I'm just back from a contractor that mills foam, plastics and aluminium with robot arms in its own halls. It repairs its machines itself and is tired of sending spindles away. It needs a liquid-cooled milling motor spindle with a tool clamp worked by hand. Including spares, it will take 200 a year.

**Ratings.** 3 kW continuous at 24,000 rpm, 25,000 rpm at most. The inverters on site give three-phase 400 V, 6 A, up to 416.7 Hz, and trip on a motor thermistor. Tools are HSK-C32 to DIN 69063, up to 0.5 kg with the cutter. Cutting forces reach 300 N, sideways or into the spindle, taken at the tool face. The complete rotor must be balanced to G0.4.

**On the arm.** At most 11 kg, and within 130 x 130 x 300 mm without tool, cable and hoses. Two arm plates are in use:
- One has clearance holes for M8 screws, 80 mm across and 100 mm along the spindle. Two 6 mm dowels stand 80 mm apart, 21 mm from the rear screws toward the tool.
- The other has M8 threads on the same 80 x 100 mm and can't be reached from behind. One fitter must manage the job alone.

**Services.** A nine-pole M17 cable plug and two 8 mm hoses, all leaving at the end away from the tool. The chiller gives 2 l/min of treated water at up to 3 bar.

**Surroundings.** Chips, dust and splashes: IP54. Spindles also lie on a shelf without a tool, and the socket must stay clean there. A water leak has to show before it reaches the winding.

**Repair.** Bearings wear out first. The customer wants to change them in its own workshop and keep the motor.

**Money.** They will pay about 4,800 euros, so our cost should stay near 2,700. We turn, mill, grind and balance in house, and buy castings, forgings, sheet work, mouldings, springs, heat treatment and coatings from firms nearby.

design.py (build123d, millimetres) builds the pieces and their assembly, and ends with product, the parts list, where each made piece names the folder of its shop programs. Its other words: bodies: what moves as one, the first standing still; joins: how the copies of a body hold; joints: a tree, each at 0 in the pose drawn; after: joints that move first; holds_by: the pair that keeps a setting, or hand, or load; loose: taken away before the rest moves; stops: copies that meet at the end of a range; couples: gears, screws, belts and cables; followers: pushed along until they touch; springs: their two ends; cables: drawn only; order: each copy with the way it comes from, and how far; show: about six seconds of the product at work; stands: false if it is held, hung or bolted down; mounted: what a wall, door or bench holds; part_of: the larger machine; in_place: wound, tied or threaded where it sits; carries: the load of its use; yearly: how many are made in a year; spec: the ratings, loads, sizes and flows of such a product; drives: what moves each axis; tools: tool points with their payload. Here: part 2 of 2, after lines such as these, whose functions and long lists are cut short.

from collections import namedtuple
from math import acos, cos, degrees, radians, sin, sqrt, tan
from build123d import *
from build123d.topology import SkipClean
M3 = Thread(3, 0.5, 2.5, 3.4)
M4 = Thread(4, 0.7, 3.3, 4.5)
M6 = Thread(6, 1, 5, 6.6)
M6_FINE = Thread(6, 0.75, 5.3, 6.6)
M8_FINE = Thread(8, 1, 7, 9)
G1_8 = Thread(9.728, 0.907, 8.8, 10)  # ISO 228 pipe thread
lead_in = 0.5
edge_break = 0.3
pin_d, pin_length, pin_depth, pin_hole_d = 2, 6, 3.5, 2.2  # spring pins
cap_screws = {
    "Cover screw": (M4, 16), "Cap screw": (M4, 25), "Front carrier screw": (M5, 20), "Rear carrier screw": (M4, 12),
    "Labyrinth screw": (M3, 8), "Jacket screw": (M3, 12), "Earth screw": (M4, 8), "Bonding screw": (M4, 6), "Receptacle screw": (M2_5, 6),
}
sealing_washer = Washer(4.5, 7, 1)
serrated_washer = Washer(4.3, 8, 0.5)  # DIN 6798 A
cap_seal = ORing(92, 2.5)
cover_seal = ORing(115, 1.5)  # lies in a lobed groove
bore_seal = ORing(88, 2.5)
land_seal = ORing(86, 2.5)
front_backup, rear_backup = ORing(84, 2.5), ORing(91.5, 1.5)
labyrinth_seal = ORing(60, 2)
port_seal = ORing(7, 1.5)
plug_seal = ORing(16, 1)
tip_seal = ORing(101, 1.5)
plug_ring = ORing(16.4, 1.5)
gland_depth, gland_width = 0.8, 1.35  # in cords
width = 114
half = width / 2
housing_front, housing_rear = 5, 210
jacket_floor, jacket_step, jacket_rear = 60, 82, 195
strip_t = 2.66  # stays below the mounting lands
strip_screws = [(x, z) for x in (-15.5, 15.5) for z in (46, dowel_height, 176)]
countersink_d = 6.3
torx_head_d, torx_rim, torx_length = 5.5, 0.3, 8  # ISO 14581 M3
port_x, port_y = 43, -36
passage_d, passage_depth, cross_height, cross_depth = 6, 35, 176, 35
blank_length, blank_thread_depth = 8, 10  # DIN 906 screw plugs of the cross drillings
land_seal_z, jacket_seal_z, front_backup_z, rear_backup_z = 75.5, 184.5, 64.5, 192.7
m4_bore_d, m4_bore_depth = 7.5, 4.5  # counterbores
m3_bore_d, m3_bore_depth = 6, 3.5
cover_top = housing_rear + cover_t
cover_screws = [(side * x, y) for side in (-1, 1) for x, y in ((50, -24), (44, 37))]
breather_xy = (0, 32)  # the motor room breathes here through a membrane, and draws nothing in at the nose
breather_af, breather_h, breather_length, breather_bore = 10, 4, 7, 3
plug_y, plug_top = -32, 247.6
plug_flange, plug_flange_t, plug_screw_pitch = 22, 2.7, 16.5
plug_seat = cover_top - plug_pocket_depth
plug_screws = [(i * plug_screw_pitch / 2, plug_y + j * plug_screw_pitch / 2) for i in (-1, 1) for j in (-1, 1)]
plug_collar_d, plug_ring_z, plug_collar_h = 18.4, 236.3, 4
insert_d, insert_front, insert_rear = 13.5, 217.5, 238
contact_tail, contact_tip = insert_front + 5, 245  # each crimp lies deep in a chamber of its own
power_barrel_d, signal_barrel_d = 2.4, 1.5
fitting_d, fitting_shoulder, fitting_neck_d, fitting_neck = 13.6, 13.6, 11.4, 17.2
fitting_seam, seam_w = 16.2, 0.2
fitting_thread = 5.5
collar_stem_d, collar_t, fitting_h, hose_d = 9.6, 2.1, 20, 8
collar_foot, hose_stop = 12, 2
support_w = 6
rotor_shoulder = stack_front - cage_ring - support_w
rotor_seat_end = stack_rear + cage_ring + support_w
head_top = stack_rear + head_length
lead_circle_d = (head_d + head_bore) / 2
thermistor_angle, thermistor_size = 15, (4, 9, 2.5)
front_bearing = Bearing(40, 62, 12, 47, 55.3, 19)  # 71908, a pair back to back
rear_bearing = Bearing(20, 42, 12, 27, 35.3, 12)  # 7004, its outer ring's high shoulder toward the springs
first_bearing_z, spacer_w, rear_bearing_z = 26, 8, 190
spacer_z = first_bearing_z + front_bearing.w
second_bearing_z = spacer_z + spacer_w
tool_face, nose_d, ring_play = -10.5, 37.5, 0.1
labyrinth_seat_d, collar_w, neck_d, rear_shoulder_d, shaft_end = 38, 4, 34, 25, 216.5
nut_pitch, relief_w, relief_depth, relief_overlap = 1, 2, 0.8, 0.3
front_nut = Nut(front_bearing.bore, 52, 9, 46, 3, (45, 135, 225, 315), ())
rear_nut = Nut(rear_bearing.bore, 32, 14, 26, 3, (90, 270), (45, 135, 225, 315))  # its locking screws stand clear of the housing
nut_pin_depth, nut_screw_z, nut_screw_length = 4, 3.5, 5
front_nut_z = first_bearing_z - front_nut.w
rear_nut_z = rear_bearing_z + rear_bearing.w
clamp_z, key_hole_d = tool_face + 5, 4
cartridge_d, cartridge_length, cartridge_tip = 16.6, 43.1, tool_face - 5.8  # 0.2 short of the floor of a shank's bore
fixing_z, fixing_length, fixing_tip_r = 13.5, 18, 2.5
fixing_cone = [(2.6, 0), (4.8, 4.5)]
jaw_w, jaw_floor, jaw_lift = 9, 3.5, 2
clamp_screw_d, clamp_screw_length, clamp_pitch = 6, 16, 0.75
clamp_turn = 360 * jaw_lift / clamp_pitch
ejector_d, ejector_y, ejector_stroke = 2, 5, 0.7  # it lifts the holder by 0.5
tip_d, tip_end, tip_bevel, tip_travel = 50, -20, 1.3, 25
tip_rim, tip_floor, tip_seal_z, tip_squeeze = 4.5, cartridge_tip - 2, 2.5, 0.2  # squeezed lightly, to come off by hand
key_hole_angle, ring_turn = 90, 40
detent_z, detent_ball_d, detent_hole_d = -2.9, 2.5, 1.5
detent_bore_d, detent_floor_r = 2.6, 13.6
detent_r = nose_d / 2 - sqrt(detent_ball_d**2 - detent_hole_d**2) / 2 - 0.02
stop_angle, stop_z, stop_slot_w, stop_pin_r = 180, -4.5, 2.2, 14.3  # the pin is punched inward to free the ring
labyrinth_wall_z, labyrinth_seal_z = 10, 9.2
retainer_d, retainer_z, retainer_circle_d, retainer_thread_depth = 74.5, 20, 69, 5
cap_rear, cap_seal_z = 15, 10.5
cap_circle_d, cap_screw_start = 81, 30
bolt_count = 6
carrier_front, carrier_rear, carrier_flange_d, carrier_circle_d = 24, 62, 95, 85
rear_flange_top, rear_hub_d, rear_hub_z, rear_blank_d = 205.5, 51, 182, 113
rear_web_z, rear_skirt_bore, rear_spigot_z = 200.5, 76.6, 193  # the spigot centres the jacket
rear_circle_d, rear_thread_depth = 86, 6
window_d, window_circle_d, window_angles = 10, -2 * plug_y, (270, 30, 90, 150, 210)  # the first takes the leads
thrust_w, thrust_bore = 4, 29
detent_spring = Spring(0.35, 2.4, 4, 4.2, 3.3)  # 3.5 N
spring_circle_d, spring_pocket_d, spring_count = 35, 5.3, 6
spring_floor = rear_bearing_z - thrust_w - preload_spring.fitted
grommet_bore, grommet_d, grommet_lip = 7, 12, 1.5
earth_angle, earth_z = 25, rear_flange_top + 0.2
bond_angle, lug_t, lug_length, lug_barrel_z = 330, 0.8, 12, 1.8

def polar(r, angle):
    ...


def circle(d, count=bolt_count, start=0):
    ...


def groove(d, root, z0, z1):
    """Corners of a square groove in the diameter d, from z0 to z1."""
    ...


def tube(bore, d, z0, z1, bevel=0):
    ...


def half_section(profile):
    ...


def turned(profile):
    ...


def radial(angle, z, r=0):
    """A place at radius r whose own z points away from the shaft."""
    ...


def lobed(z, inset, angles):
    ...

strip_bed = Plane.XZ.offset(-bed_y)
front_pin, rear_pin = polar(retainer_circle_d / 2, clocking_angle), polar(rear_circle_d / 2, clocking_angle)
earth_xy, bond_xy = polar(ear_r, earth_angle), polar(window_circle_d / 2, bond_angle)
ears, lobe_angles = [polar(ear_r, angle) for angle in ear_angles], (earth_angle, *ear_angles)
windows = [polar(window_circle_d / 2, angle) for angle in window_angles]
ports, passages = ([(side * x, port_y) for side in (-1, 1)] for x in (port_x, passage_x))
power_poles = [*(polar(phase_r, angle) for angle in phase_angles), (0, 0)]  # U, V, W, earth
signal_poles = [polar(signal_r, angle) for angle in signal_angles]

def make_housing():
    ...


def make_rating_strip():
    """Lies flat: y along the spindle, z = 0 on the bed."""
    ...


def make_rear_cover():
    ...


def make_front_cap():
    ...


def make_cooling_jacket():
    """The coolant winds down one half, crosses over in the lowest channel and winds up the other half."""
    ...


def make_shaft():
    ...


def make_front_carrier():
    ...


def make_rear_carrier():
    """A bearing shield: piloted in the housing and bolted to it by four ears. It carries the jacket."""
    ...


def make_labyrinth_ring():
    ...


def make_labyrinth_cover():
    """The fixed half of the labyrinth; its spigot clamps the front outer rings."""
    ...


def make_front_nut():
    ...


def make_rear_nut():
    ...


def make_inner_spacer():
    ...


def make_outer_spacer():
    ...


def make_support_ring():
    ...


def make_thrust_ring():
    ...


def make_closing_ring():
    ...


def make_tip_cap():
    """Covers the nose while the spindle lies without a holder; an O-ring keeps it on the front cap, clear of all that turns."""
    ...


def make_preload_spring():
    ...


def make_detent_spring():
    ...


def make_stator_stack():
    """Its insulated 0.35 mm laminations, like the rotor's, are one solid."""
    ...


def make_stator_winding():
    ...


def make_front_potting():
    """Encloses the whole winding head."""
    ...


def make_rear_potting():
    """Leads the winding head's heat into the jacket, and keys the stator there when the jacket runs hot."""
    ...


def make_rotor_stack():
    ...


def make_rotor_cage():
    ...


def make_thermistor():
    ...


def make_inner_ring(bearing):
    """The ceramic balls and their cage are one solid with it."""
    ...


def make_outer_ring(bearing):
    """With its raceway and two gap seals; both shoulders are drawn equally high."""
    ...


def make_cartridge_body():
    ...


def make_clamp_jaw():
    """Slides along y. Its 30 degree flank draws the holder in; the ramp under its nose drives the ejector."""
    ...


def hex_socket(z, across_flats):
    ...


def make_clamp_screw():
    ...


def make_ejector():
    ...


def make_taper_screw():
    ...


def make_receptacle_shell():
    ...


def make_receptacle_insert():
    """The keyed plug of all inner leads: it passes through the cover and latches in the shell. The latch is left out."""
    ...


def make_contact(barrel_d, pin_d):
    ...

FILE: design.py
def make_fitting():
    with BuildPart() as fitting:
        revolve(half_section([
            (0, -fitting_thread), (G1_8.d, -fitting_thread, lead_in), (G1_8.d, 0), (fitting_d - 1, 0), (fitting_d - 1, 0.7), (fitting_d, 1.2),
            (fitting_d, fitting_shoulder, 0.6), (fitting_neck_d, fitting_shoulder),
            *groove(fitting_neck_d, fitting_neck_d - 2 * seam_w, fitting_seam, fitting_seam + seam_w), (fitting_neck_d, fitting_neck, edge_break),
            (collar_stem_d, fitting_neck), (collar_stem_d, collar_foot), (hose_d, collar_foot), (hose_d, hose_stop), (0, hose_stop),
        ]), Axis.Z)
        extrude(hex_socket(hose_stop, 5), -hose_stop - fitting_thread, mode=Mode.SUBTRACT)
    return fitting.part


def make_release_collar():
    under = fitting_h - collar_t
    return turned([(hose_d, collar_foot), (collar_stem_d, collar_foot), (collar_stem_d, under), (fitting_d, under, edge_break), (fitting_d, fitting_h, lead_in), (hose_d, fitting_h, lead_in)])


def make_cap_screw(thread, length):
    """ISO 4762."""
    d = thread.d
    head, key = {2.5: (4.5, 2), 3: (5.5, 2.5), 4: (7, 3), 5: (8.5, 4)}[d]
    with BuildPart() as screw:
        revolve(half_section([(0, -length), (d, -length, 0.12 * d), (d, 0), (head, 0), (head, d, 0.1 * d), (0, d)]), Axis.Z)
        extrude(hex_socket(d, key), -0.55 * d, mode=Mode.SUBTRACT)
    return screw.part


def make_set_screw(thread, length):
    """A headless screw or plug with a hexagon socket."""
    d = thread.d
    with BuildPart() as screw:
        revolve(half_section([(0, -length), (d, -length, 0.12 * d), (d, 0), (0, 0)]), Axis.Z)
        extrude(hex_socket(0, d / 2), -0.4 * d, mode=Mode.SUBTRACT)
    return screw.part


def make_strip_screw():
    """ISO 14581, with a T10 recess."""
    with BuildPart() as screw:
        revolve(half_section([(0, -torx_length), (M3.d, -torx_length, edge_break), (M3.d, -torx_rim - (torx_head_d - M3.d) / 2), (torx_head_d, -torx_rim), (torx_head_d, 0), (0, 0)]), Axis.Z)
        with BuildSketch():
            Circle(1.4)
            with PolarLocations(1.5, 6):
                Circle(0.5, mode=Mode.SUBTRACT)
        extrude(amount=-1, mode=Mode.SUBTRACT)
    return screw.part


def make_earth_lug():
    with BuildPart() as lug:
        with BuildSketch():
            Circle(4)
            Rectangle(7, 3, align=(Align.MIN, Align.CENTER))
            Circle(2.15, mode=Mode.SUBTRACT)
        extrude(amount=lug_t)
        with BuildSketch(Plane.YZ.offset(lug_length / 2)), Locations((0, lug_barrel_z)):
            Circle(1.7)
        extrude(amount=lug_length / 2)
    return lug.part


def make_sealing_washer():
    """Its rubber lip is left out."""
    return turned(tube(sealing_washer.bore, sealing_washer.d, 0, sealing_washer.t))


def make_serrated_washer():
    """As pressed flat."""
    with BuildPart() as washer:
        with BuildSketch():
            Circle(serrated_washer.d / 2)
            Circle(serrated_washer.bore / 2, mode=Mode.SUBTRACT)
            with PolarLocations(serrated_washer.d / 2, 11):
                Rectangle(1.8, 0.2, mode=Mode.SUBTRACT)
        extrude(amount=serrated_washer.t)
    return washer.part


def make_grommet():
    front, rear = rear_web_z - grommet_lip, rear_flange_top + grommet_lip
    return turned([(grommet_bore, front, lead_in), (grommet_d, front, lead_in), *groove(grommet_d, window_d, rear_web_z, rear_flange_top), (grommet_d, rear, lead_in), (grommet_bore, rear, lead_in)])


def make_breather():
    """Its membrane, cap and sealing ring are one solid with it."""
    with BuildPart() as breather:
        revolve(half_section([
            (breather_bore, -breather_length), (M6_FINE.d, -breather_length, lead_in), (M6_FINE.d, 0), (breather_af - 1, 0),
            (breather_af - 1, breather_h, lead_in), (0, breather_h), (0, breather_h / 2), (breather_bore, breather_h / 2),
        ]), Axis.Z)
        with BuildSketch():
            RegularPolygon(breather_af / 2, 6, major_radius=False)
            Circle(M6_FINE.d / 2, mode=Mode.SUBTRACT)
        extrude(amount=breather_h / 2)
    return breather.part


def make_spring_pin():
    """Its slit is left out."""
    return turned(tube(0.6 * pin_d, pin_d, 0, pin_length, 0.1))


def make_ball():
    with BuildPart() as ball:
        Sphere(detent_ball_d / 2)
    return ball.part


def make_o_ring(ring):
    with BuildPart() as seal:
        Torus((ring.bore + ring.cord) / 2, ring.cord / 2)
    return seal.part


def make_cover_o_ring():
    """As it lies in its groove."""
    path = lobed(0, 0, lobe_angles).wire()
    with BuildPart() as seal:
        with BuildSketch(Plane(path @ 0, z_dir=path % 0)):
            Circle(cover_seal.cord / 2)
        sweep(path=path)
    return seal.part


def at(z=0, xy=(0, 0)):
    return Pos(*xy, z - tip_end)


def point(z, xy=(0, 0)):
    return [*xy, z - tip_end]


def contact(pole):
    return pole[0], plug_y + pole[1]


earth_place = at(earth_z, earth_xy) * Rot(0, 0, earth_angle + 180)
bond_place = at(rear_flange_top, bond_xy) * Rot(0, 0, bond_angle + 105)
thermistor_place = at(head_top, polar(lead_circle_d / 2, thermistor_angle)) * Rot(0, 0, thermistor_angle)

if __name__ == "__main__":
    flip = Rot(180, 0, 0)
    front_inner, front_outer = make_inner_ring(front_bearing), make_outer_ring(front_bearing)
    support_ring, spring, jaw, taper_screw = make_support_ring(), make_preload_spring(), make_clamp_jaw(), make_taper_screw()
    fitting, collar, strip_screw = make_fitting(), make_release_collar(), make_strip_screw()
    power_contact, signal_contact = make_contact(power_barrel_d, 1), make_contact(signal_barrel_d, 0.6)
    screws, pin = {name: make_cap_screw(*size) for name, size in cap_screws.items()}, make_spring_pin()
    nut_screw, passage_plug = make_set_screw(M4, nut_screw_length), make_set_screw(M8_FINE, blank_length)
    port_o_ring, seal_washer, lock_washer, lug = make_o_ring(port_seal), make_sealing_washer(), make_serrated_washer(), make_earth_lug()
    cap_screw_places = [at(m4_bore_depth, xy) * flip for xy in circle(cap_circle_d, start=cap_screw_start)]
    nut_places = [(at(front_nut_z), front_nut), (at(rear_nut_z + rear_nut.w) * flip, rear_nut)]
    strip_place = at() * strip_bed.location
    strip_screw_z = strip_t + torx_rim - (countersink_d - torx_head_d) / 2

    assembly = Compound(children=[
        at() * make_housing(),  # Housing-1
        strip_place * make_rating_strip(),  # Rating strip-1
        *[strip_place * Pos(x, y, strip_screw_z) * strip_screw for x, y in strip_screws],  # Strip screw
        *[at(0, (0, port_y)) * radial(angle, cross_height, half - 0.3) * passage_plug for angle in (0, 180)],  # Passage plug
        at() * make_cooling_jacket(),  # Cooling jacket-1
        at(land_seal_z) * make_o_ring(land_seal),  # Jacket O-ring-1
        at(jacket_seal_z) * make_o_ring(bore_seal),  # Bore O-ring-1
        at(front_backup_z) * make_o_ring(front_backup),  # Front backup O-ring-1
        at(rear_backup_z) * make_o_ring(rear_backup),  # Rear backup O-ring-1
        *[at(rear_flange_top - m3_bore_depth, xy) * screws["Jacket screw"] for xy in circle(rear_circle_d)],  # Jacket screw
        *[place * Pos(0, 0, -sealing_washer.t) * seal_washer for place in cap_screw_places],  # Sealing washer
        at() * make_stator_stack(),  # Stator stack-1
        at() * make_stator_winding(),  # Stator winding-1
        at() * make_front_potting(),  # Front potting-1
        at() * make_rear_potting(),  # Rear potting-1
        thermistor_place * make_thermistor(),  # Thermistor-1
        at() * make_shaft(),  # Shaft-1
        at() * make_rotor_stack(),  # Rotor stack-1
        at() * make_rotor_cage(),  # Rotor cage-1
        *[at(z) * support_ring for z in (rotor_shoulder, rotor_seat_end - support_w)],  # Support ring
        at() * make_front_carrier(),  # Front carrier-1
        *[at(carrier_front, xy) * flip * screws["Front carrier screw"] for xy in circle(carrier_circle_d)],  # Front carrier screw
        *[at(z) * front_inner for z in (first_bearing_z, second_bearing_z)],  # Front bearing inner ring
        *[at(z) * front_outer for z in (first_bearing_z, second_bearing_z)],  # Front bearing outer ring
        at(spacer_z) * make_inner_spacer(),  # Inner spacer-1
        at(spacer_z) * make_outer_spacer(),  # Outer spacer-1
        nut_places[0][0] * make_front_nut(),  # Front nut-1
        nut_places[1][0] * make_rear_nut(),  # Rear nut-1
        *[place * radial(angle, nut_screw_z, nut.thread / 2 + nut_screw_length) * nut_screw for place, nut in nut_places for angle in (0, 180)],  # Locking screw
        *[place * Pos(0, 0, -pin_depth) * pin for place in (at(carrier_front, front_pin) * flip, at(jacket_rear, rear_pin))],  # Clocking pin
        at() * make_labyrinth_cover(),  # Labyrinth cover-1
        *[at(retainer_z, xy) * flip * screws["Labyrinth screw"] for xy in circle(retainer_circle_d)],  # Labyrinth screw
        at(labyrinth_seal_z) * make_o_ring(labyrinth_seal),  # Labyrinth O-ring-1
        at() * make_labyrinth_ring(),  # Labyrinth ring-1
        at() * make_front_cap(),  # Front cap-1
        at(cap_seal_z) * make_o_ring(cap_seal),  # Cap O-ring-1
        *[place * screws["Cap screw"] for place in cap_screw_places],  # Cap screw
        at() * make_rear_carrier(),  # Rear carrier-1
        *[at(rear_flange_top, xy) * screws["Rear carrier screw"] for xy in ears],  # Rear carrier screw
        *[at(spring_floor, xy) * spring for xy in circle(spring_circle_d, spring_count)],  # Preload spring
        at(rear_bearing_z - thrust_w) * make_thrust_ring(),  # Thrust ring-1
        at(rear_bearing_z) * make_inner_ring(rear_bearing),  # Rear bearing inner ring-1
        at(rear_bearing_z) * make_outer_ring(rear_bearing),  # Rear bearing outer ring-1
        at() * make_cartridge_body(),  # Cartridge body-1
        at() * radial(key_hole_angle, clamp_z) * make_clamp_screw(),  # Clamp screw-1
        at(clamp_z) * jaw,  # Right-hand jaw-1
        at(clamp_z) * Rot(0, 0, 180) * jaw,  # Left-hand jaw-1
        at(cartridge_tip, (0, ejector_y)) * make_ejector(),  # Ejector-1
        *[at() * radial(key_hole_angle + angle, fixing_z, fixing_tip_r) * taper_screw for angle in (0, 180)],  # Taper screw
        at() * make_tip_cap(),  # Tip cap-1
        at(tip_seal_z) * make_o_ring(tip_seal),  # Tip O-ring-1
        at() * make_closing_ring(),  # Closing ring-1
        at() * radial(stop_angle, stop_z, stop_pin_r) * pin,  # Stop pin-1
        at() * radial(0, detent_z, detent_floor_r) * make_detent_spring(),  # Detent spring-1
        at() * radial(0, detent_z, detent_r) * make_ball(),  # Detent ball-1
        at(0, windows[0]) * make_grommet(),  # Grommet-1
        *[place * lug for place in (earth_place, bond_place)],  # Earth lug
        *[place * Pos(0, 0, lug_t) * lock_washer for place in (earth_place, bond_place)],  # Serrated washer
        earth_place * Pos(0, 0, lug_t + serrated_washer.t) * screws["Earth screw"],  # Earth screw-1
        bond_place * Pos(0, 0, lug_t + serrated_washer.t) * screws["Bonding screw"],  # Bonding screw-1
        at() * make_rear_cover(),  # Rear cover-1
        at(housing_rear - gland_depth * cover_seal.cord / 2) * make_cover_o_ring(),  # Cover O-ring-1
        at(cover_top, breather_xy) * make_breather(),  # Breather-1
        *[at(cover_top - m4_bore_depth, xy) * screws["Cover screw"] for xy in cover_screws],  # Cover screw
        *[at(housing_rear - gland_depth * port_seal.cord / 2, xy) * port_o_ring for xy in passages],  # Port O-ring
        *[at(cover_top, xy) * fitting for xy in ports],  # Coolant fitting
        *[at(cover_top, xy) * collar for xy in ports],  # Release collar
        at(0, (0, plug_y)) * make_receptacle_shell(),  # Receptacle shell-1
        at(0, (0, plug_y)) * make_receptacle_insert(),  # Receptacle insert-1
        *[at(0, contact(pole)) * power_contact for pole in power_poles],  # Power contact
        *[at(0, contact(pole)) * signal_contact for pole in signal_poles],  # Signal contact
        at(plug_ring_z, (0, plug_y)) * make_o_ring(plug_ring),  # Receptacle damping ring-1
        at(plug_seat - gland_depth * plug_seal.cord / 2, (0, plug_y)) * make_o_ring(plug_seal),  # Receptacle O-ring-1
        *[at(plug_seat + plug_flange_t, xy) * screws["Receptacle screw"] for xy in plug_screws],  # Receptacle screw
    ])


def copies(name, count):
    return [f"{name}-{k + 1}" for k in range(count)]


def made(name, material, finish, **more):
    return {name: {"folder": name.lower().replace(" ", "_"), "material": material, "finish": finish, **more}}


def o_ring(ring):
    return {"bought": f"ORING {ring.bore:g}x{ring.cord:g}", "material": "rubber FKM", "finish": "black rubber"}


def axial_thread(male, d, pitch, z0, z1):
    return {"male": male, "d": d, "pitch": pitch, "from": [0, 0, z0], "to": [0, 0, z1]}


def put(names, way, travel):
    return {"put": [names] if isinstance(names, str) else names, "from": way, "travel": travel}


def barrel(place, way=1):
    """The mouth of a lug's crimp barrel."""
    return ["frame", list((place * Pos(lug_length, 0, lug_barrel_z)).position), list(place.x_axis.direction * way)]


def round_hub(r, z, angles):
    return [["frame", point(z, polar(r, angle)), [*polar(1, angle + 90), 0]] for angle in angles]


def into_chamber(pole):
    return [["frame", point(z, contact(pole)), REAR] for z in (insert_front - 1, contact_tail)]


def from_winding(angle, r, z):
    """Rises from the winding head and bends over in a quarter circle."""
    return [["frame", point(head_top, polar(lead_circle_d / 2, angle)), REAR], *round_hub(r, z, [angle + degrees((z - head_top) / r)])]


def from_thermistor(x, r, z):
    root = thermistor_place * Pos(x, thermistor_size[1] / 2, 1.3)
    return [["frame", list(root.position), list(root.y_axis.direction)], *round_hub(r, z, (55, 90))]


def lead(d, colour, start, r, z, pole, in_grommet):
    """Lies half a turn round the rear carrier's hub, as slack for drawing the insert out, and rises through the grommet to its contact."""
    rise = [["frame", point(height, contact(in_grommet)), REAR] for height in (rear_web_z - grommet_lip, rear_flange_top + grommet_lip)]
    return {"d": d, "finish": f"{colour} plastic", "through": [*start, *round_hub(r, z, range(130, 251, 40)), *rise, *into_chamber(pole)]}


REAR, FRONT, RIGHT, LEFT, FAR, NEAR = [0, 0, 1], [0, 0, -1], [1, 0, 0], [-1, 0, 0], [0, 1, 0], [0, -1, 0]
ALUMINIUM = "aluminium 6061-T6"
MOTOR = "frameless asynchronous motor 80/45 x 70 with copper cage, 2 poles, 400 V 3000 W 6 A 400 Hz, 25000 rpm"
FRONT_BEARING = "hybrid angular contact ball bearing 71908 C 2RZ P4, 40 x 62 x 12"
REAR_BEARING = "hybrid angular contact ball bearing 7004 C 2RZ P4, 20 x 42 x 12"
CARTRIDGE = "manual clamping cartridge HSK-C32, 5 kN"
RECEPTACLE = "flange receptacle M17, 9 poles (3 + PE + 5), 630 V 14 A, PE bonded to the shell"
FITTING = "push-in fitting G1/8 for 8 mm hose, with sealing ring"
# One jaw and its end of the clamp screw have a left-hand thread; only their couple says so
jaw_thread = {"male": False, "d": clamp_screw_d, "pitch": clamp_pitch, "from": [0, jaw_floor, 0], "to": [0, cartridge_d / 2, 0]}
cartridge = ["Cartridge body-1", "Clamp screw-1", "Left-hand jaw-1", "Right-hand jaw-1", "Ejector-1"]
receptacle = ["Receptacle shell-1", "Receptacle insert-1", "Receptacle damping ring-1", *copies("Power contact", 4), *copies("Signal contact", 5)]

product = {
    "name": "Liquid-cooled milling motor spindle, 3 kW, HSK-C32",
    "yearly": 200,
    "pieces": {
        **made("Housing", ALUMINIUM, "#26262a anodised"),
        **made("Rating strip", "aluminium 5052-H32", "#a4a4aa anodised"),
        **made("Rear cover", ALUMINIUM, "#c4beb4 anodised"),
        **made("Front cap", ALUMINIUM, "#161414 anodised"),
        **made("Cooling jacket", ALUMINIUM, "#c4c6c8 anodised"),
        **made("Shaft", "case-hardening steel 16MnCr5", "steel", threads=[
            axial_thread(True, front_nut.thread, nut_pitch, front_nut_z, first_bearing_z - relief_w),
            axial_thread(True, rear_nut.thread, nut_pitch, rear_nut_z + relief_w, shaft_end)]),
        **made("Front carrier", "alloy steel 42CrMo4", "steel"),
        **made("Rear carrier", "alloy steel 42CrMo4", "steel"),
        **made("Labyrinth cover", "stainless steel 303", "stainless steel"),
        **made("Labyrinth ring", "stainless steel 420", "stainless steel"),  # quenched and tempered bar
        **made("Inner spacer", "bearing steel 100Cr6", "steel"),
        **made("Outer spacer", "bearing steel 100Cr6", "steel"),
        **made("Front nut", "alloy steel 42CrMo4", "blackened steel", threads=[axial_thread(False, front_nut.thread, nut_pitch, 0, front_nut.w)]),
        **made("Rear nut", "alloy steel 42CrMo4", "blackened steel", threads=[axial_thread(False, rear_nut.thread, nut_pitch, 0, rear_nut.w)]),
        **made("Support ring", "titanium grade 2", "titanium"),  # non-magnetic, and tightens on the shaft as it warms
        **made("Thrust ring", "alloy steel 42CrMo4", "blackened steel"),
        **made("Closing ring", ALUMINIUM, "#c99a12 anodised"),
        **made("Tip cap", "acetal (POM)", "#2a2a2c plastic"),
        **made("Preload spring", "spring steel", "steel"),
        **made("Detent spring", "stainless steel 304", "stainless steel"),
        "Stator stack": {"bought": MOTOR, "material": "electrical steel M270-35A", "finish": "dark grey steel", "grams": 1450},
        "Stator winding": {"bought": MOTOR, "material": "copper", "finish": "copper", "grams": 720},
        "Rotor stack": {"bought": MOTOR, "material": "electrical steel M270-35A", "finish": "dark grey steel", "grams": 415},
        "Rotor cage": {"bought": MOTOR, "material": "copper", "finish": "copper", "grams": 188},
        **{name: {"bought": "heat-conducting epoxy potting resin, 180 C", "finish": "black plastic", "grams": grams} for name, grams in (("Front potting", 24), ("Rear potting", 23))},
        "Thermistor": {"bought": "PTC thermistor 130 C, DIN 44081", "finish": "blue plastic", "grams": 0.3},
        "Front bearing inner ring": {"bought": FRONT_BEARING, "material": "steel", "finish": "steel", "grams": 50},
        "Front bearing outer ring": {"bought": FRONT_BEARING, "material": "steel", "finish": "steel", "grams": 54},
        "Rear bearing inner ring": {"bought": REAR_BEARING, "material": "steel", "finish": "steel", "grams": 28},
        "Rear bearing outer ring": {"bought": REAR_BEARING, "material": "steel", "finish": "steel", "grams": 35},
        "Cartridge body": {"bought": CARTRIDGE, "material": "steel", "finish": "blackened steel", "grams": 45},
        "Clamp screw": {"bought": CARTRIDGE, "material": "steel", "finish": "blackened steel", "grams": 3.3, "threads": [
            axial_thread(True, clamp_screw_d, clamp_pitch, side * jaw_floor, side * clamp_screw_length / 2) for side in (-1, 1)]},
        "Left-hand jaw": {"bought": CARTRIDGE, "material": "steel", "finish": "steel", "grams": 1.7, "threads": [jaw_thread]},
        "Right-hand jaw": {"bought": CARTRIDGE, "material": "steel", "finish": "steel", "grams": 1.7, "threads": [jaw_thread]},
        "Ejector": {"bought": CARTRIDGE, "material": "steel", "finish": "steel", "grams": 0.2},
        "Taper screw": {"bought": "taper-point set screw M6x18, supplied with the cartridge", "material": "steel", "finish": "blackened steel", "grams": 2.5, "threads": [
            axial_thread(True, M6.d, M6.pitch, fixing_length, fixing_cone[1][1] + 1)]},
        **{name: {"bought": "spring pin ISO 8752 2x6", "material": "spring steel", "finish": "steel", "grams": 0.1} for name in ("Stop pin", "Clocking pin")},
        "Detent ball": {"bought": "BALL 2.5", "material": "stainless steel 420"},
        "Receptacle shell": {"bought": RECEPTACLE, "material": "zinc", "finish": "nickel", "grams": 26},
        "Receptacle insert": {"bought": RECEPTACLE, "material": "PBT-GF30 V0", "finish": "black plastic", "grams": 3.5},
        "Receptacle damping ring": {"bought": RECEPTACLE, "material": "rubber FKM", "finish": "#4a5048 rubber", "grams": 0.2},
        "Power contact": {"bought": RECEPTACLE, "material": "brass", "finish": "gold", "grams": 0.65},
        "Signal contact": {"bought": RECEPTACLE, "material": "brass", "finish": "gold", "grams": 0.3},
        "Earth lug": {"bought": "ring terminal DIN 46234 M4 for 1 to 2.5 mm2, tinned", "material": "copper", "finish": "tin", "grams": 0.8},
        "Serrated washer": {"bought": "serrated lock washer DIN 6798 A 4.3 A2", "material": "stainless steel 304", "finish": "stainless steel", "grams": 0.1},
        "Sealing washer": {"bought": "bonded sealing washer M4, 4.5 x 7 x 1, self-centring", "material": "stainless steel 316", "finish": "stainless steel", "grams": 0.2},
        "Grommet": {"bought": "silicone grommet, bore 7, for a 10 mm hole in 5 mm plate", "material": "silicone", "finish": "black rubber", "grams": 0.5},
        "Breather": {"bought": "screw-in membrane vent M6x0.75, IP67, with sealing ring", "material": "PA6", "finish": "black plastic", "grams": 0.5, "threads": [
            axial_thread(True, M6_FINE.d, M6_FINE.pitch, 0, -breather_length)]},
        "Coolant fitting": {"bought": FITTING, "material": "brass", "finish": "nickel", "grams": 12, "threads": [
            axial_thread(True, G1_8.d, G1_8.pitch, 0, -fitting_thread)]},
        "Release collar": {"bought": FITTING, "material": "acetal (POM)", "finish": "#45aad5 plastic", "grams": 0.5},
        # The plugs' thread is tapered and jams in the housing; it is drawn parallel
        "Passage plug": {"bought": "screw plug DIN 906 M8x1 with thread sealant", "material": "stainless steel 316", "finish": "stainless steel", "grams": 2, "threads": [
            axial_thread(True, M8_FINE.d, M8_FINE.pitch, 0, -blank_length)]},
        "Strip screw": {"bought": "countersunk Torx screw ISO 14581 M3x8 A2", "material": "stainless steel 304", "finish": "stainless steel", "grams": 0.5, "threads": [
            axial_thread(True, M3.d, M3.pitch, -1.6, -torx_length)]},
        # All screws but the earth and bonding screws go in with removable threadlocker, which is listed as no join
        **{name: {"bought": f"ISO4762 M{thread.d:g}x{length}", "finish": "stainless steel"} for name, (thread, length) in cap_screws.items()},
        "Locking screw": {"bought": "set screw M4x5 with brass tip", "material": "steel", "finish": "blackened steel", "grams": 0.4, "threads": [
            axial_thread(True, M4.d, M4.pitch, 0, -nut_screw_length)]},  # the tip that spares the shaft's thread is one solid with it
        "Jacket O-ring": o_ring(land_seal),
        "Bore O-ring": o_ring(bore_seal),
        "Front backup O-ring": o_ring(front_backup),
        "Rear backup O-ring": o_ring(rear_backup),
        "Cover O-ring": {**o_ring(cover_seal), "bought": f"O-ring {cover_seal.bore} x {cover_seal.cord}, laid in a lobed groove", "grams": 1.2},
        "Cap O-ring": o_ring(cap_seal),
        "Tip O-ring": o_ring(tip_seal),
        "Labyrinth O-ring": o_ring(labyrinth_seal),
        "Port O-ring": o_ring(port_seal),
        "Receptacle O-ring": o_ring(plug_seal),
    },
    "bodies": {
        "frame": ["Housing-1"],  # the rear outer ring and the thrust ring follow the warm shaft by 0.1 on their springs
        "shaft": [
            "Shaft-1", "Rotor stack-1", "Rotor cage-1", *copies("Support ring", 2), *copies("Front bearing inner ring", 2), "Rear bearing inner ring-1",
            "Inner spacer-1", "Front nut-1", "Rear nut-1", *copies("Locking screw", 4), "Labyrinth ring-1", "Cartridge body-1",
            *copies("Taper screw", 2), "Stop pin-1", "Detent spring-1"],
        "closing ring": ["Closing ring-1"],
        "detent ball": ["Detent ball-1"],
        "clamp screw": ["Clamp screw-1"],
        "left-hand jaw": ["Left-hand jaw-1"],
        "right-hand jaw": ["Right-hand jaw-1"],
        "ejector": ["Ejector-1"],
        "tip cap": ["Tip cap-1", "Tip O-ring-1"],
    },
    # Stator, rotor, support rings and labyrinth ring are shrunk on warm, not pressed
    "joins": [
        ["Stator stack-1", "Cooling jacket-1", "press"],
        *[[resin, other, "glue"] for resin in ("Front potting-1", "Rear potting-1") for other in ("Stator winding-1", "Cooling jacket-1")],
        ["Thermistor-1", "Stator winding-1", "glue"],
        ["Clocking pin-1", "Front carrier-1", "press"],
        ["Clocking pin-2", "Cooling jacket-1", "press"],
        *[[name, "Shaft-1", "press"] for name in (
            "Rotor stack-1", *copies("Support ring", 2), *copies("Front bearing inner ring", 2), "Rear bearing inner ring-1", "Labyrinth ring-1", "Stop pin-1")],
    ],
    "joints": [
        {"name": "spindle", "type": "hinge", "on": "frame", "moves": "shaft", "at": point(spacer_z), "axis": FRONT},
        {"name": "ring", "type": "hinge", "on": "shaft", "moves": "closing ring", "at": point(clamp_z), "axis": REAR, "range": [0, ring_turn],
         "holds_by": ["Detent ball-1", "Closing ring-1"]},
        {"name": "detent", "type": "slide", "on": "shaft", "moves": "detent ball", "at": point(detent_z, (detent_r, 0)), "axis": RIGHT, "range": [-0.3, 0]},
        {"name": "clamp", "type": "hinge", "on": "shaft", "moves": "clamp screw", "at": point(clamp_z), "axis": NEAR, "range": [0, clamp_turn], "after": {"ring": ring_turn}},
        {"name": "left jaw", "type": "slide", "on": "shaft", "moves": "left-hand jaw", "at": point(clamp_z, (0, -jaw_floor)), "axis": NEAR, "range": [0, jaw_lift]},
        {"name": "right jaw", "type": "slide", "on": "shaft", "moves": "right-hand jaw", "at": point(clamp_z, (0, jaw_floor)), "axis": FAR, "range": [0, jaw_lift]},
        # The holder pushes the ejector in; on release the right-hand jaw's ramp drives it out, which no couple says
        {"name": "eject", "type": "slide", "on": "shaft", "moves": "ejector", "at": point(cartridge_tip, (0, ejector_y)), "axis": REAR, "range": [0, ejector_stroke],
         "after": {"clamp": clamp_turn}, "holds_by": "load"},
        {"name": "uncap", "type": "slide", "on": "frame", "moves": "tip cap", "at": point(0), "axis": FRONT, "range": [0, tip_travel], "loose": True,
         "holds_by": ["Tip O-ring-1", "Front cap-1"]},
    ],
    "stops": [{"joint": "ring", "at": angle, "between": ["Closing ring-1", "Stop pin-1"]} for angle in (0, ring_turn)],
    "couples": [
        {"follows": "left jaw", "drive": "clamp", "ratio": clamp_pitch / 360, "between": ["Left-hand jaw-1", "Clamp screw-1"], "left": True},
        {"follows": "right jaw", "drive": "clamp", "ratio": clamp_pitch / 360, "between": ["Right-hand jaw-1", "Clamp screw-1"]},
    ],
    "followers": [{"joint": "detent", "between": ["Detent ball-1", "Closing ring-1"], "toward": 1}],
    "springs": [{"copy": "Detent spring-1", "from": ["shaft", point(detent_z, (detent_floor_r, 0))], "to": ["detent ball", point(detent_z, (detent_floor_r + detent_spring.fitted, 0))]}],
    # Direct drive: 3.0 kW continuous and 3.3 kW intermittent at 24,000 rpm; 25,000 rpm at most.
    "drives": [{"joint": "spindle", "by": ["Stator stack-1", "Rotor stack-1"], "rated": 1.19, "peak": 1.31, "speed": 25000 * 6, "brake": False}],
    "tools": [{"on": "Shaft-1", "at": point(tool_face), "payload_kg": 0.5}],

    # Power: an external inverter, 3 x 400 V, 6 A, to 416.7 Hz -> three 14 A contacts -> 1.5 mm2 leads U, V, W -> winding, in star.
    # Earth: the fourth power contact -> 1.5 mm2 lead -> lug under its own screw on the bare housing -> 1 mm2 link ->
    # lug on the rear carrier, which is screwed to the stator's jacket. The receptacle's shell earths the rear cover.
    # Sensor: the inverter's PTC input, 2.5 V, 1 mA -> two signal contacts -> 0.25 mm2 leads -> thermistor; three contacts are spare.
    # There is no brake, encoder or board. Emergency stop, flow switch and thermistor trip the inverter, which takes the torque off.
    "cables": [
        lead(2.2, "brown", from_winding(62, 31.5, 191), 33.5, 190.5, power_poles[0], polar(1.6, 210)),
        lead(2.2, "black", from_winding(72, 31.5, 188), 35.5, 187.5, power_poles[1], polar(1.6, 300)),
        lead(2.2, "grey", from_winding(97, 31, 188), 31.5, 187.5, power_poles[2], polar(1.6, 30)),
        {"d": 2.2, "finish": "green plastic", "through": [
            barrel(earth_place), *round_hub(30, 208.5, [60]), *round_hub(30.5, 208.5, range(95, 256, 40)), *into_chamber(power_poles[3])]},
        {"d": 1.9, "finish": "green plastic", "through": [barrel(earth_place), barrel(bond_place, -1)]},
        lead(1.2, "blue", from_thermistor(-0.8, 27, 184.5), 28.5, 188, signal_poles[3], polar(2.3, 130)),
        lead(1.2, "blue", from_thermistor(0.8, 28.5, 184.5), 28.5, 185.5, signal_poles[2], polar(2.3, 95)),
    ],
    "order": [
        {"put": ["Housing-1"]},
        put("Passage plug-1", RIGHT, 10),
        put("Passage plug-2", LEFT, 10),
        {"group": "rear carrier", "steps": [{"put": ["Rear carrier-1"]}, put("Grommet-1", REAR, 12)]},
        {"group": "stator unit", "steps": [
            {"put": ["Cooling jacket-1"]},
            put(["Stator stack-1", "Stator winding-1"], REAR, 135),
            put("Thermistor-1", REAR, 20),
            {"put": ["Front potting-1", "Rear potting-1"], "in_place": "poured"},
            put("Clocking pin-2", REAR, 10),
            put("Jacket O-ring-1", FRONT, 20),
            put("Front backup O-ring-1", FRONT, 10),
            put("Bore O-ring-1", REAR, 20),
            put("Rear backup O-ring-1", REAR, 10),
            put("@rear carrier", REAR, 35),  # on the bench, where the leads are led through the grommet and crimped into the insert
            put(copies("Jacket screw", bolt_count), REAR, 20),
        ]},
        put("@stator unit", REAR, 155),
        put(copies("Rear carrier screw", len(ears)), REAR, 25),
        {"group": "shaft unit", "steps": [
            {"put": ["Shaft-1"]},
            put("Support ring-1", REAR, 145),
            put(["Rotor stack-1", "Rotor cage-1"], REAR, 140),
            put("Support ring-2", REAR, 50),
            put("Front carrier-1", FRONT, 85),
            put(["Front bearing inner ring-2", "Front bearing outer ring-2"], FRONT, 80),
            put("Inner spacer-1", FRONT, 70),
            put("Outer spacer-1", FRONT, 70),
            put(["Front bearing inner ring-1", "Front bearing outer ring-1"], FRONT, 60),
            put("Front nut-1", FRONT, 50),
            put("Locking screw-1", RIGHT, 35),
            put("Locking screw-2", LEFT, 35),
            put(cartridge, FRONT, 45),
            put("Taper screw-1", FAR, 50),
            put("Taper screw-2", NEAR, 50),
            put("Clocking pin-1", FRONT, 50),
            put("Labyrinth cover-1", FRONT, 50),
            put(copies("Labyrinth screw", bolt_count), FRONT, 50),
            put("Labyrinth O-ring-1", FRONT, 35),
            put("Labyrinth ring-1", FRONT, 40),  # held by its threads on a fixture that the drive keys clock
        ]},
        put("@shaft unit", FRONT, 215),  # balanced first, by cuts in the support rings that are not drawn
        put(copies("Front carrier screw", bolt_count), FRONT, 65),
        put(copies("Preload spring", spring_count), REAR, 45),
        put("Thrust ring-1", REAR, 35),
        put(["Rear bearing inner ring-1", "Rear bearing outer ring-1"], REAR, 30),
        put("Rear nut-1", REAR, 20),  # a holder in the socket holds the shaft meanwhile
        put("Locking screw-3", RIGHT, 50),
        put("Locking screw-4", LEFT, 50),
        {"group": "cap", "steps": [{"put": ["Front cap-1"]}, put("Cap O-ring-1", REAR, 12)]},
        put("@cap", FRONT, 40),
        put(copies("Sealing washer", bolt_count), FRONT, 30),
        put(copies("Cap screw", bolt_count), FRONT, 50),
        put("Detent spring-1", RIGHT, 50),
        put("Detent ball-1", RIGHT, 50),
        put("Closing ring-1", FRONT, 20),
        put("Stop pin-1", LEFT, 50),
        put(copies("Earth lug", 2), REAR, 20),
        put(copies("Serrated washer", 2), REAR, 20),
        put(["Earth screw-1", "Bonding screw-1"], REAR, 25),
        # The complete rotor is now run and trimmed to G0.4 by M3 set screws in the labyrinth ring and the rear nut; they differ from spindle to spindle and are left out
        put("Cover O-ring-1", REAR, 15),
        put(copies("Port O-ring", len(passages)), REAR, 15),
        put("Rear cover-1", REAR, 20),  # straight down, over the upright insert
        put(copies("Cover screw", len(cover_screws)), REAR, 25),
        put("Receptacle O-ring-1", REAR, 10),
        put(receptacle, REAR, 15),  # the shell is pushed on to the insert, and the leads slide back through the grommet
        put(copies("Receptacle screw", len(plug_screws)), REAR, 35),
        put("Breather-1", REAR, 15),
        put(["Coolant fitting-1", "Release collar-1"], REAR, 35),
        put(["Coolant fitting-2", "Release collar-2"], REAR, 35),
        put("Rating strip-1", NEAR, 10),
        put(copies("Strip screw", len(strip_screws)), NEAR, 15),
        {"group": "tip", "steps": [{"put": ["Tip cap-1"]}, put("Tip O-ring-1", REAR, 6)]},
        put("@tip", FRONT, tip_travel),
    ],
    "show": [
        {"move": {"uncap": tip_travel}, "seconds": 0.6},
        {"move": {"ring": ring_turn}, "seconds": 0.6},
        {"move": {"clamp": clamp_turn, "eject": ejector_stroke}, "seconds": 1},
        {"move": {"ring": 0}, "seconds": 0.6},
        {"move": {"spindle": 2160}, "seconds": 3.5, "steady": True},
    ],
    "stands": False,
    "mounted": ["Housing-1"],
    "part_of": "milling robot",
    "carries": [{"on": ["Shaft-1"], "newtons": 300, "way": RIGHT}],
    "spec": {
        "size": [width, width, plug_top - tip_end],
        "grams": 10300,
        "volts": 400,
        "watts": 3000,
        "ip": 54,
        "mates": [["Housing-1", "M8"], ["Rear cover-1", "G1/8"]],  # also HSK-C32 on the shaft and M17 x 1 on the receptacle
        "loads": [{"on": "Shaft-1", "newtons": 300, "way": way, "at": point(tool_face)} for way in (RIGHT, REAR)] + [{"joint": "spindle", "newton_metres": 1.31}],
        "flows": [{"of": "water", "bar": 3, "in": point(cover_top + 8, ports[0]), "out": point(cover_top + 8, ports[1]), "bore": 5}],  # the water holds a corrosion inhibitor
    },
}
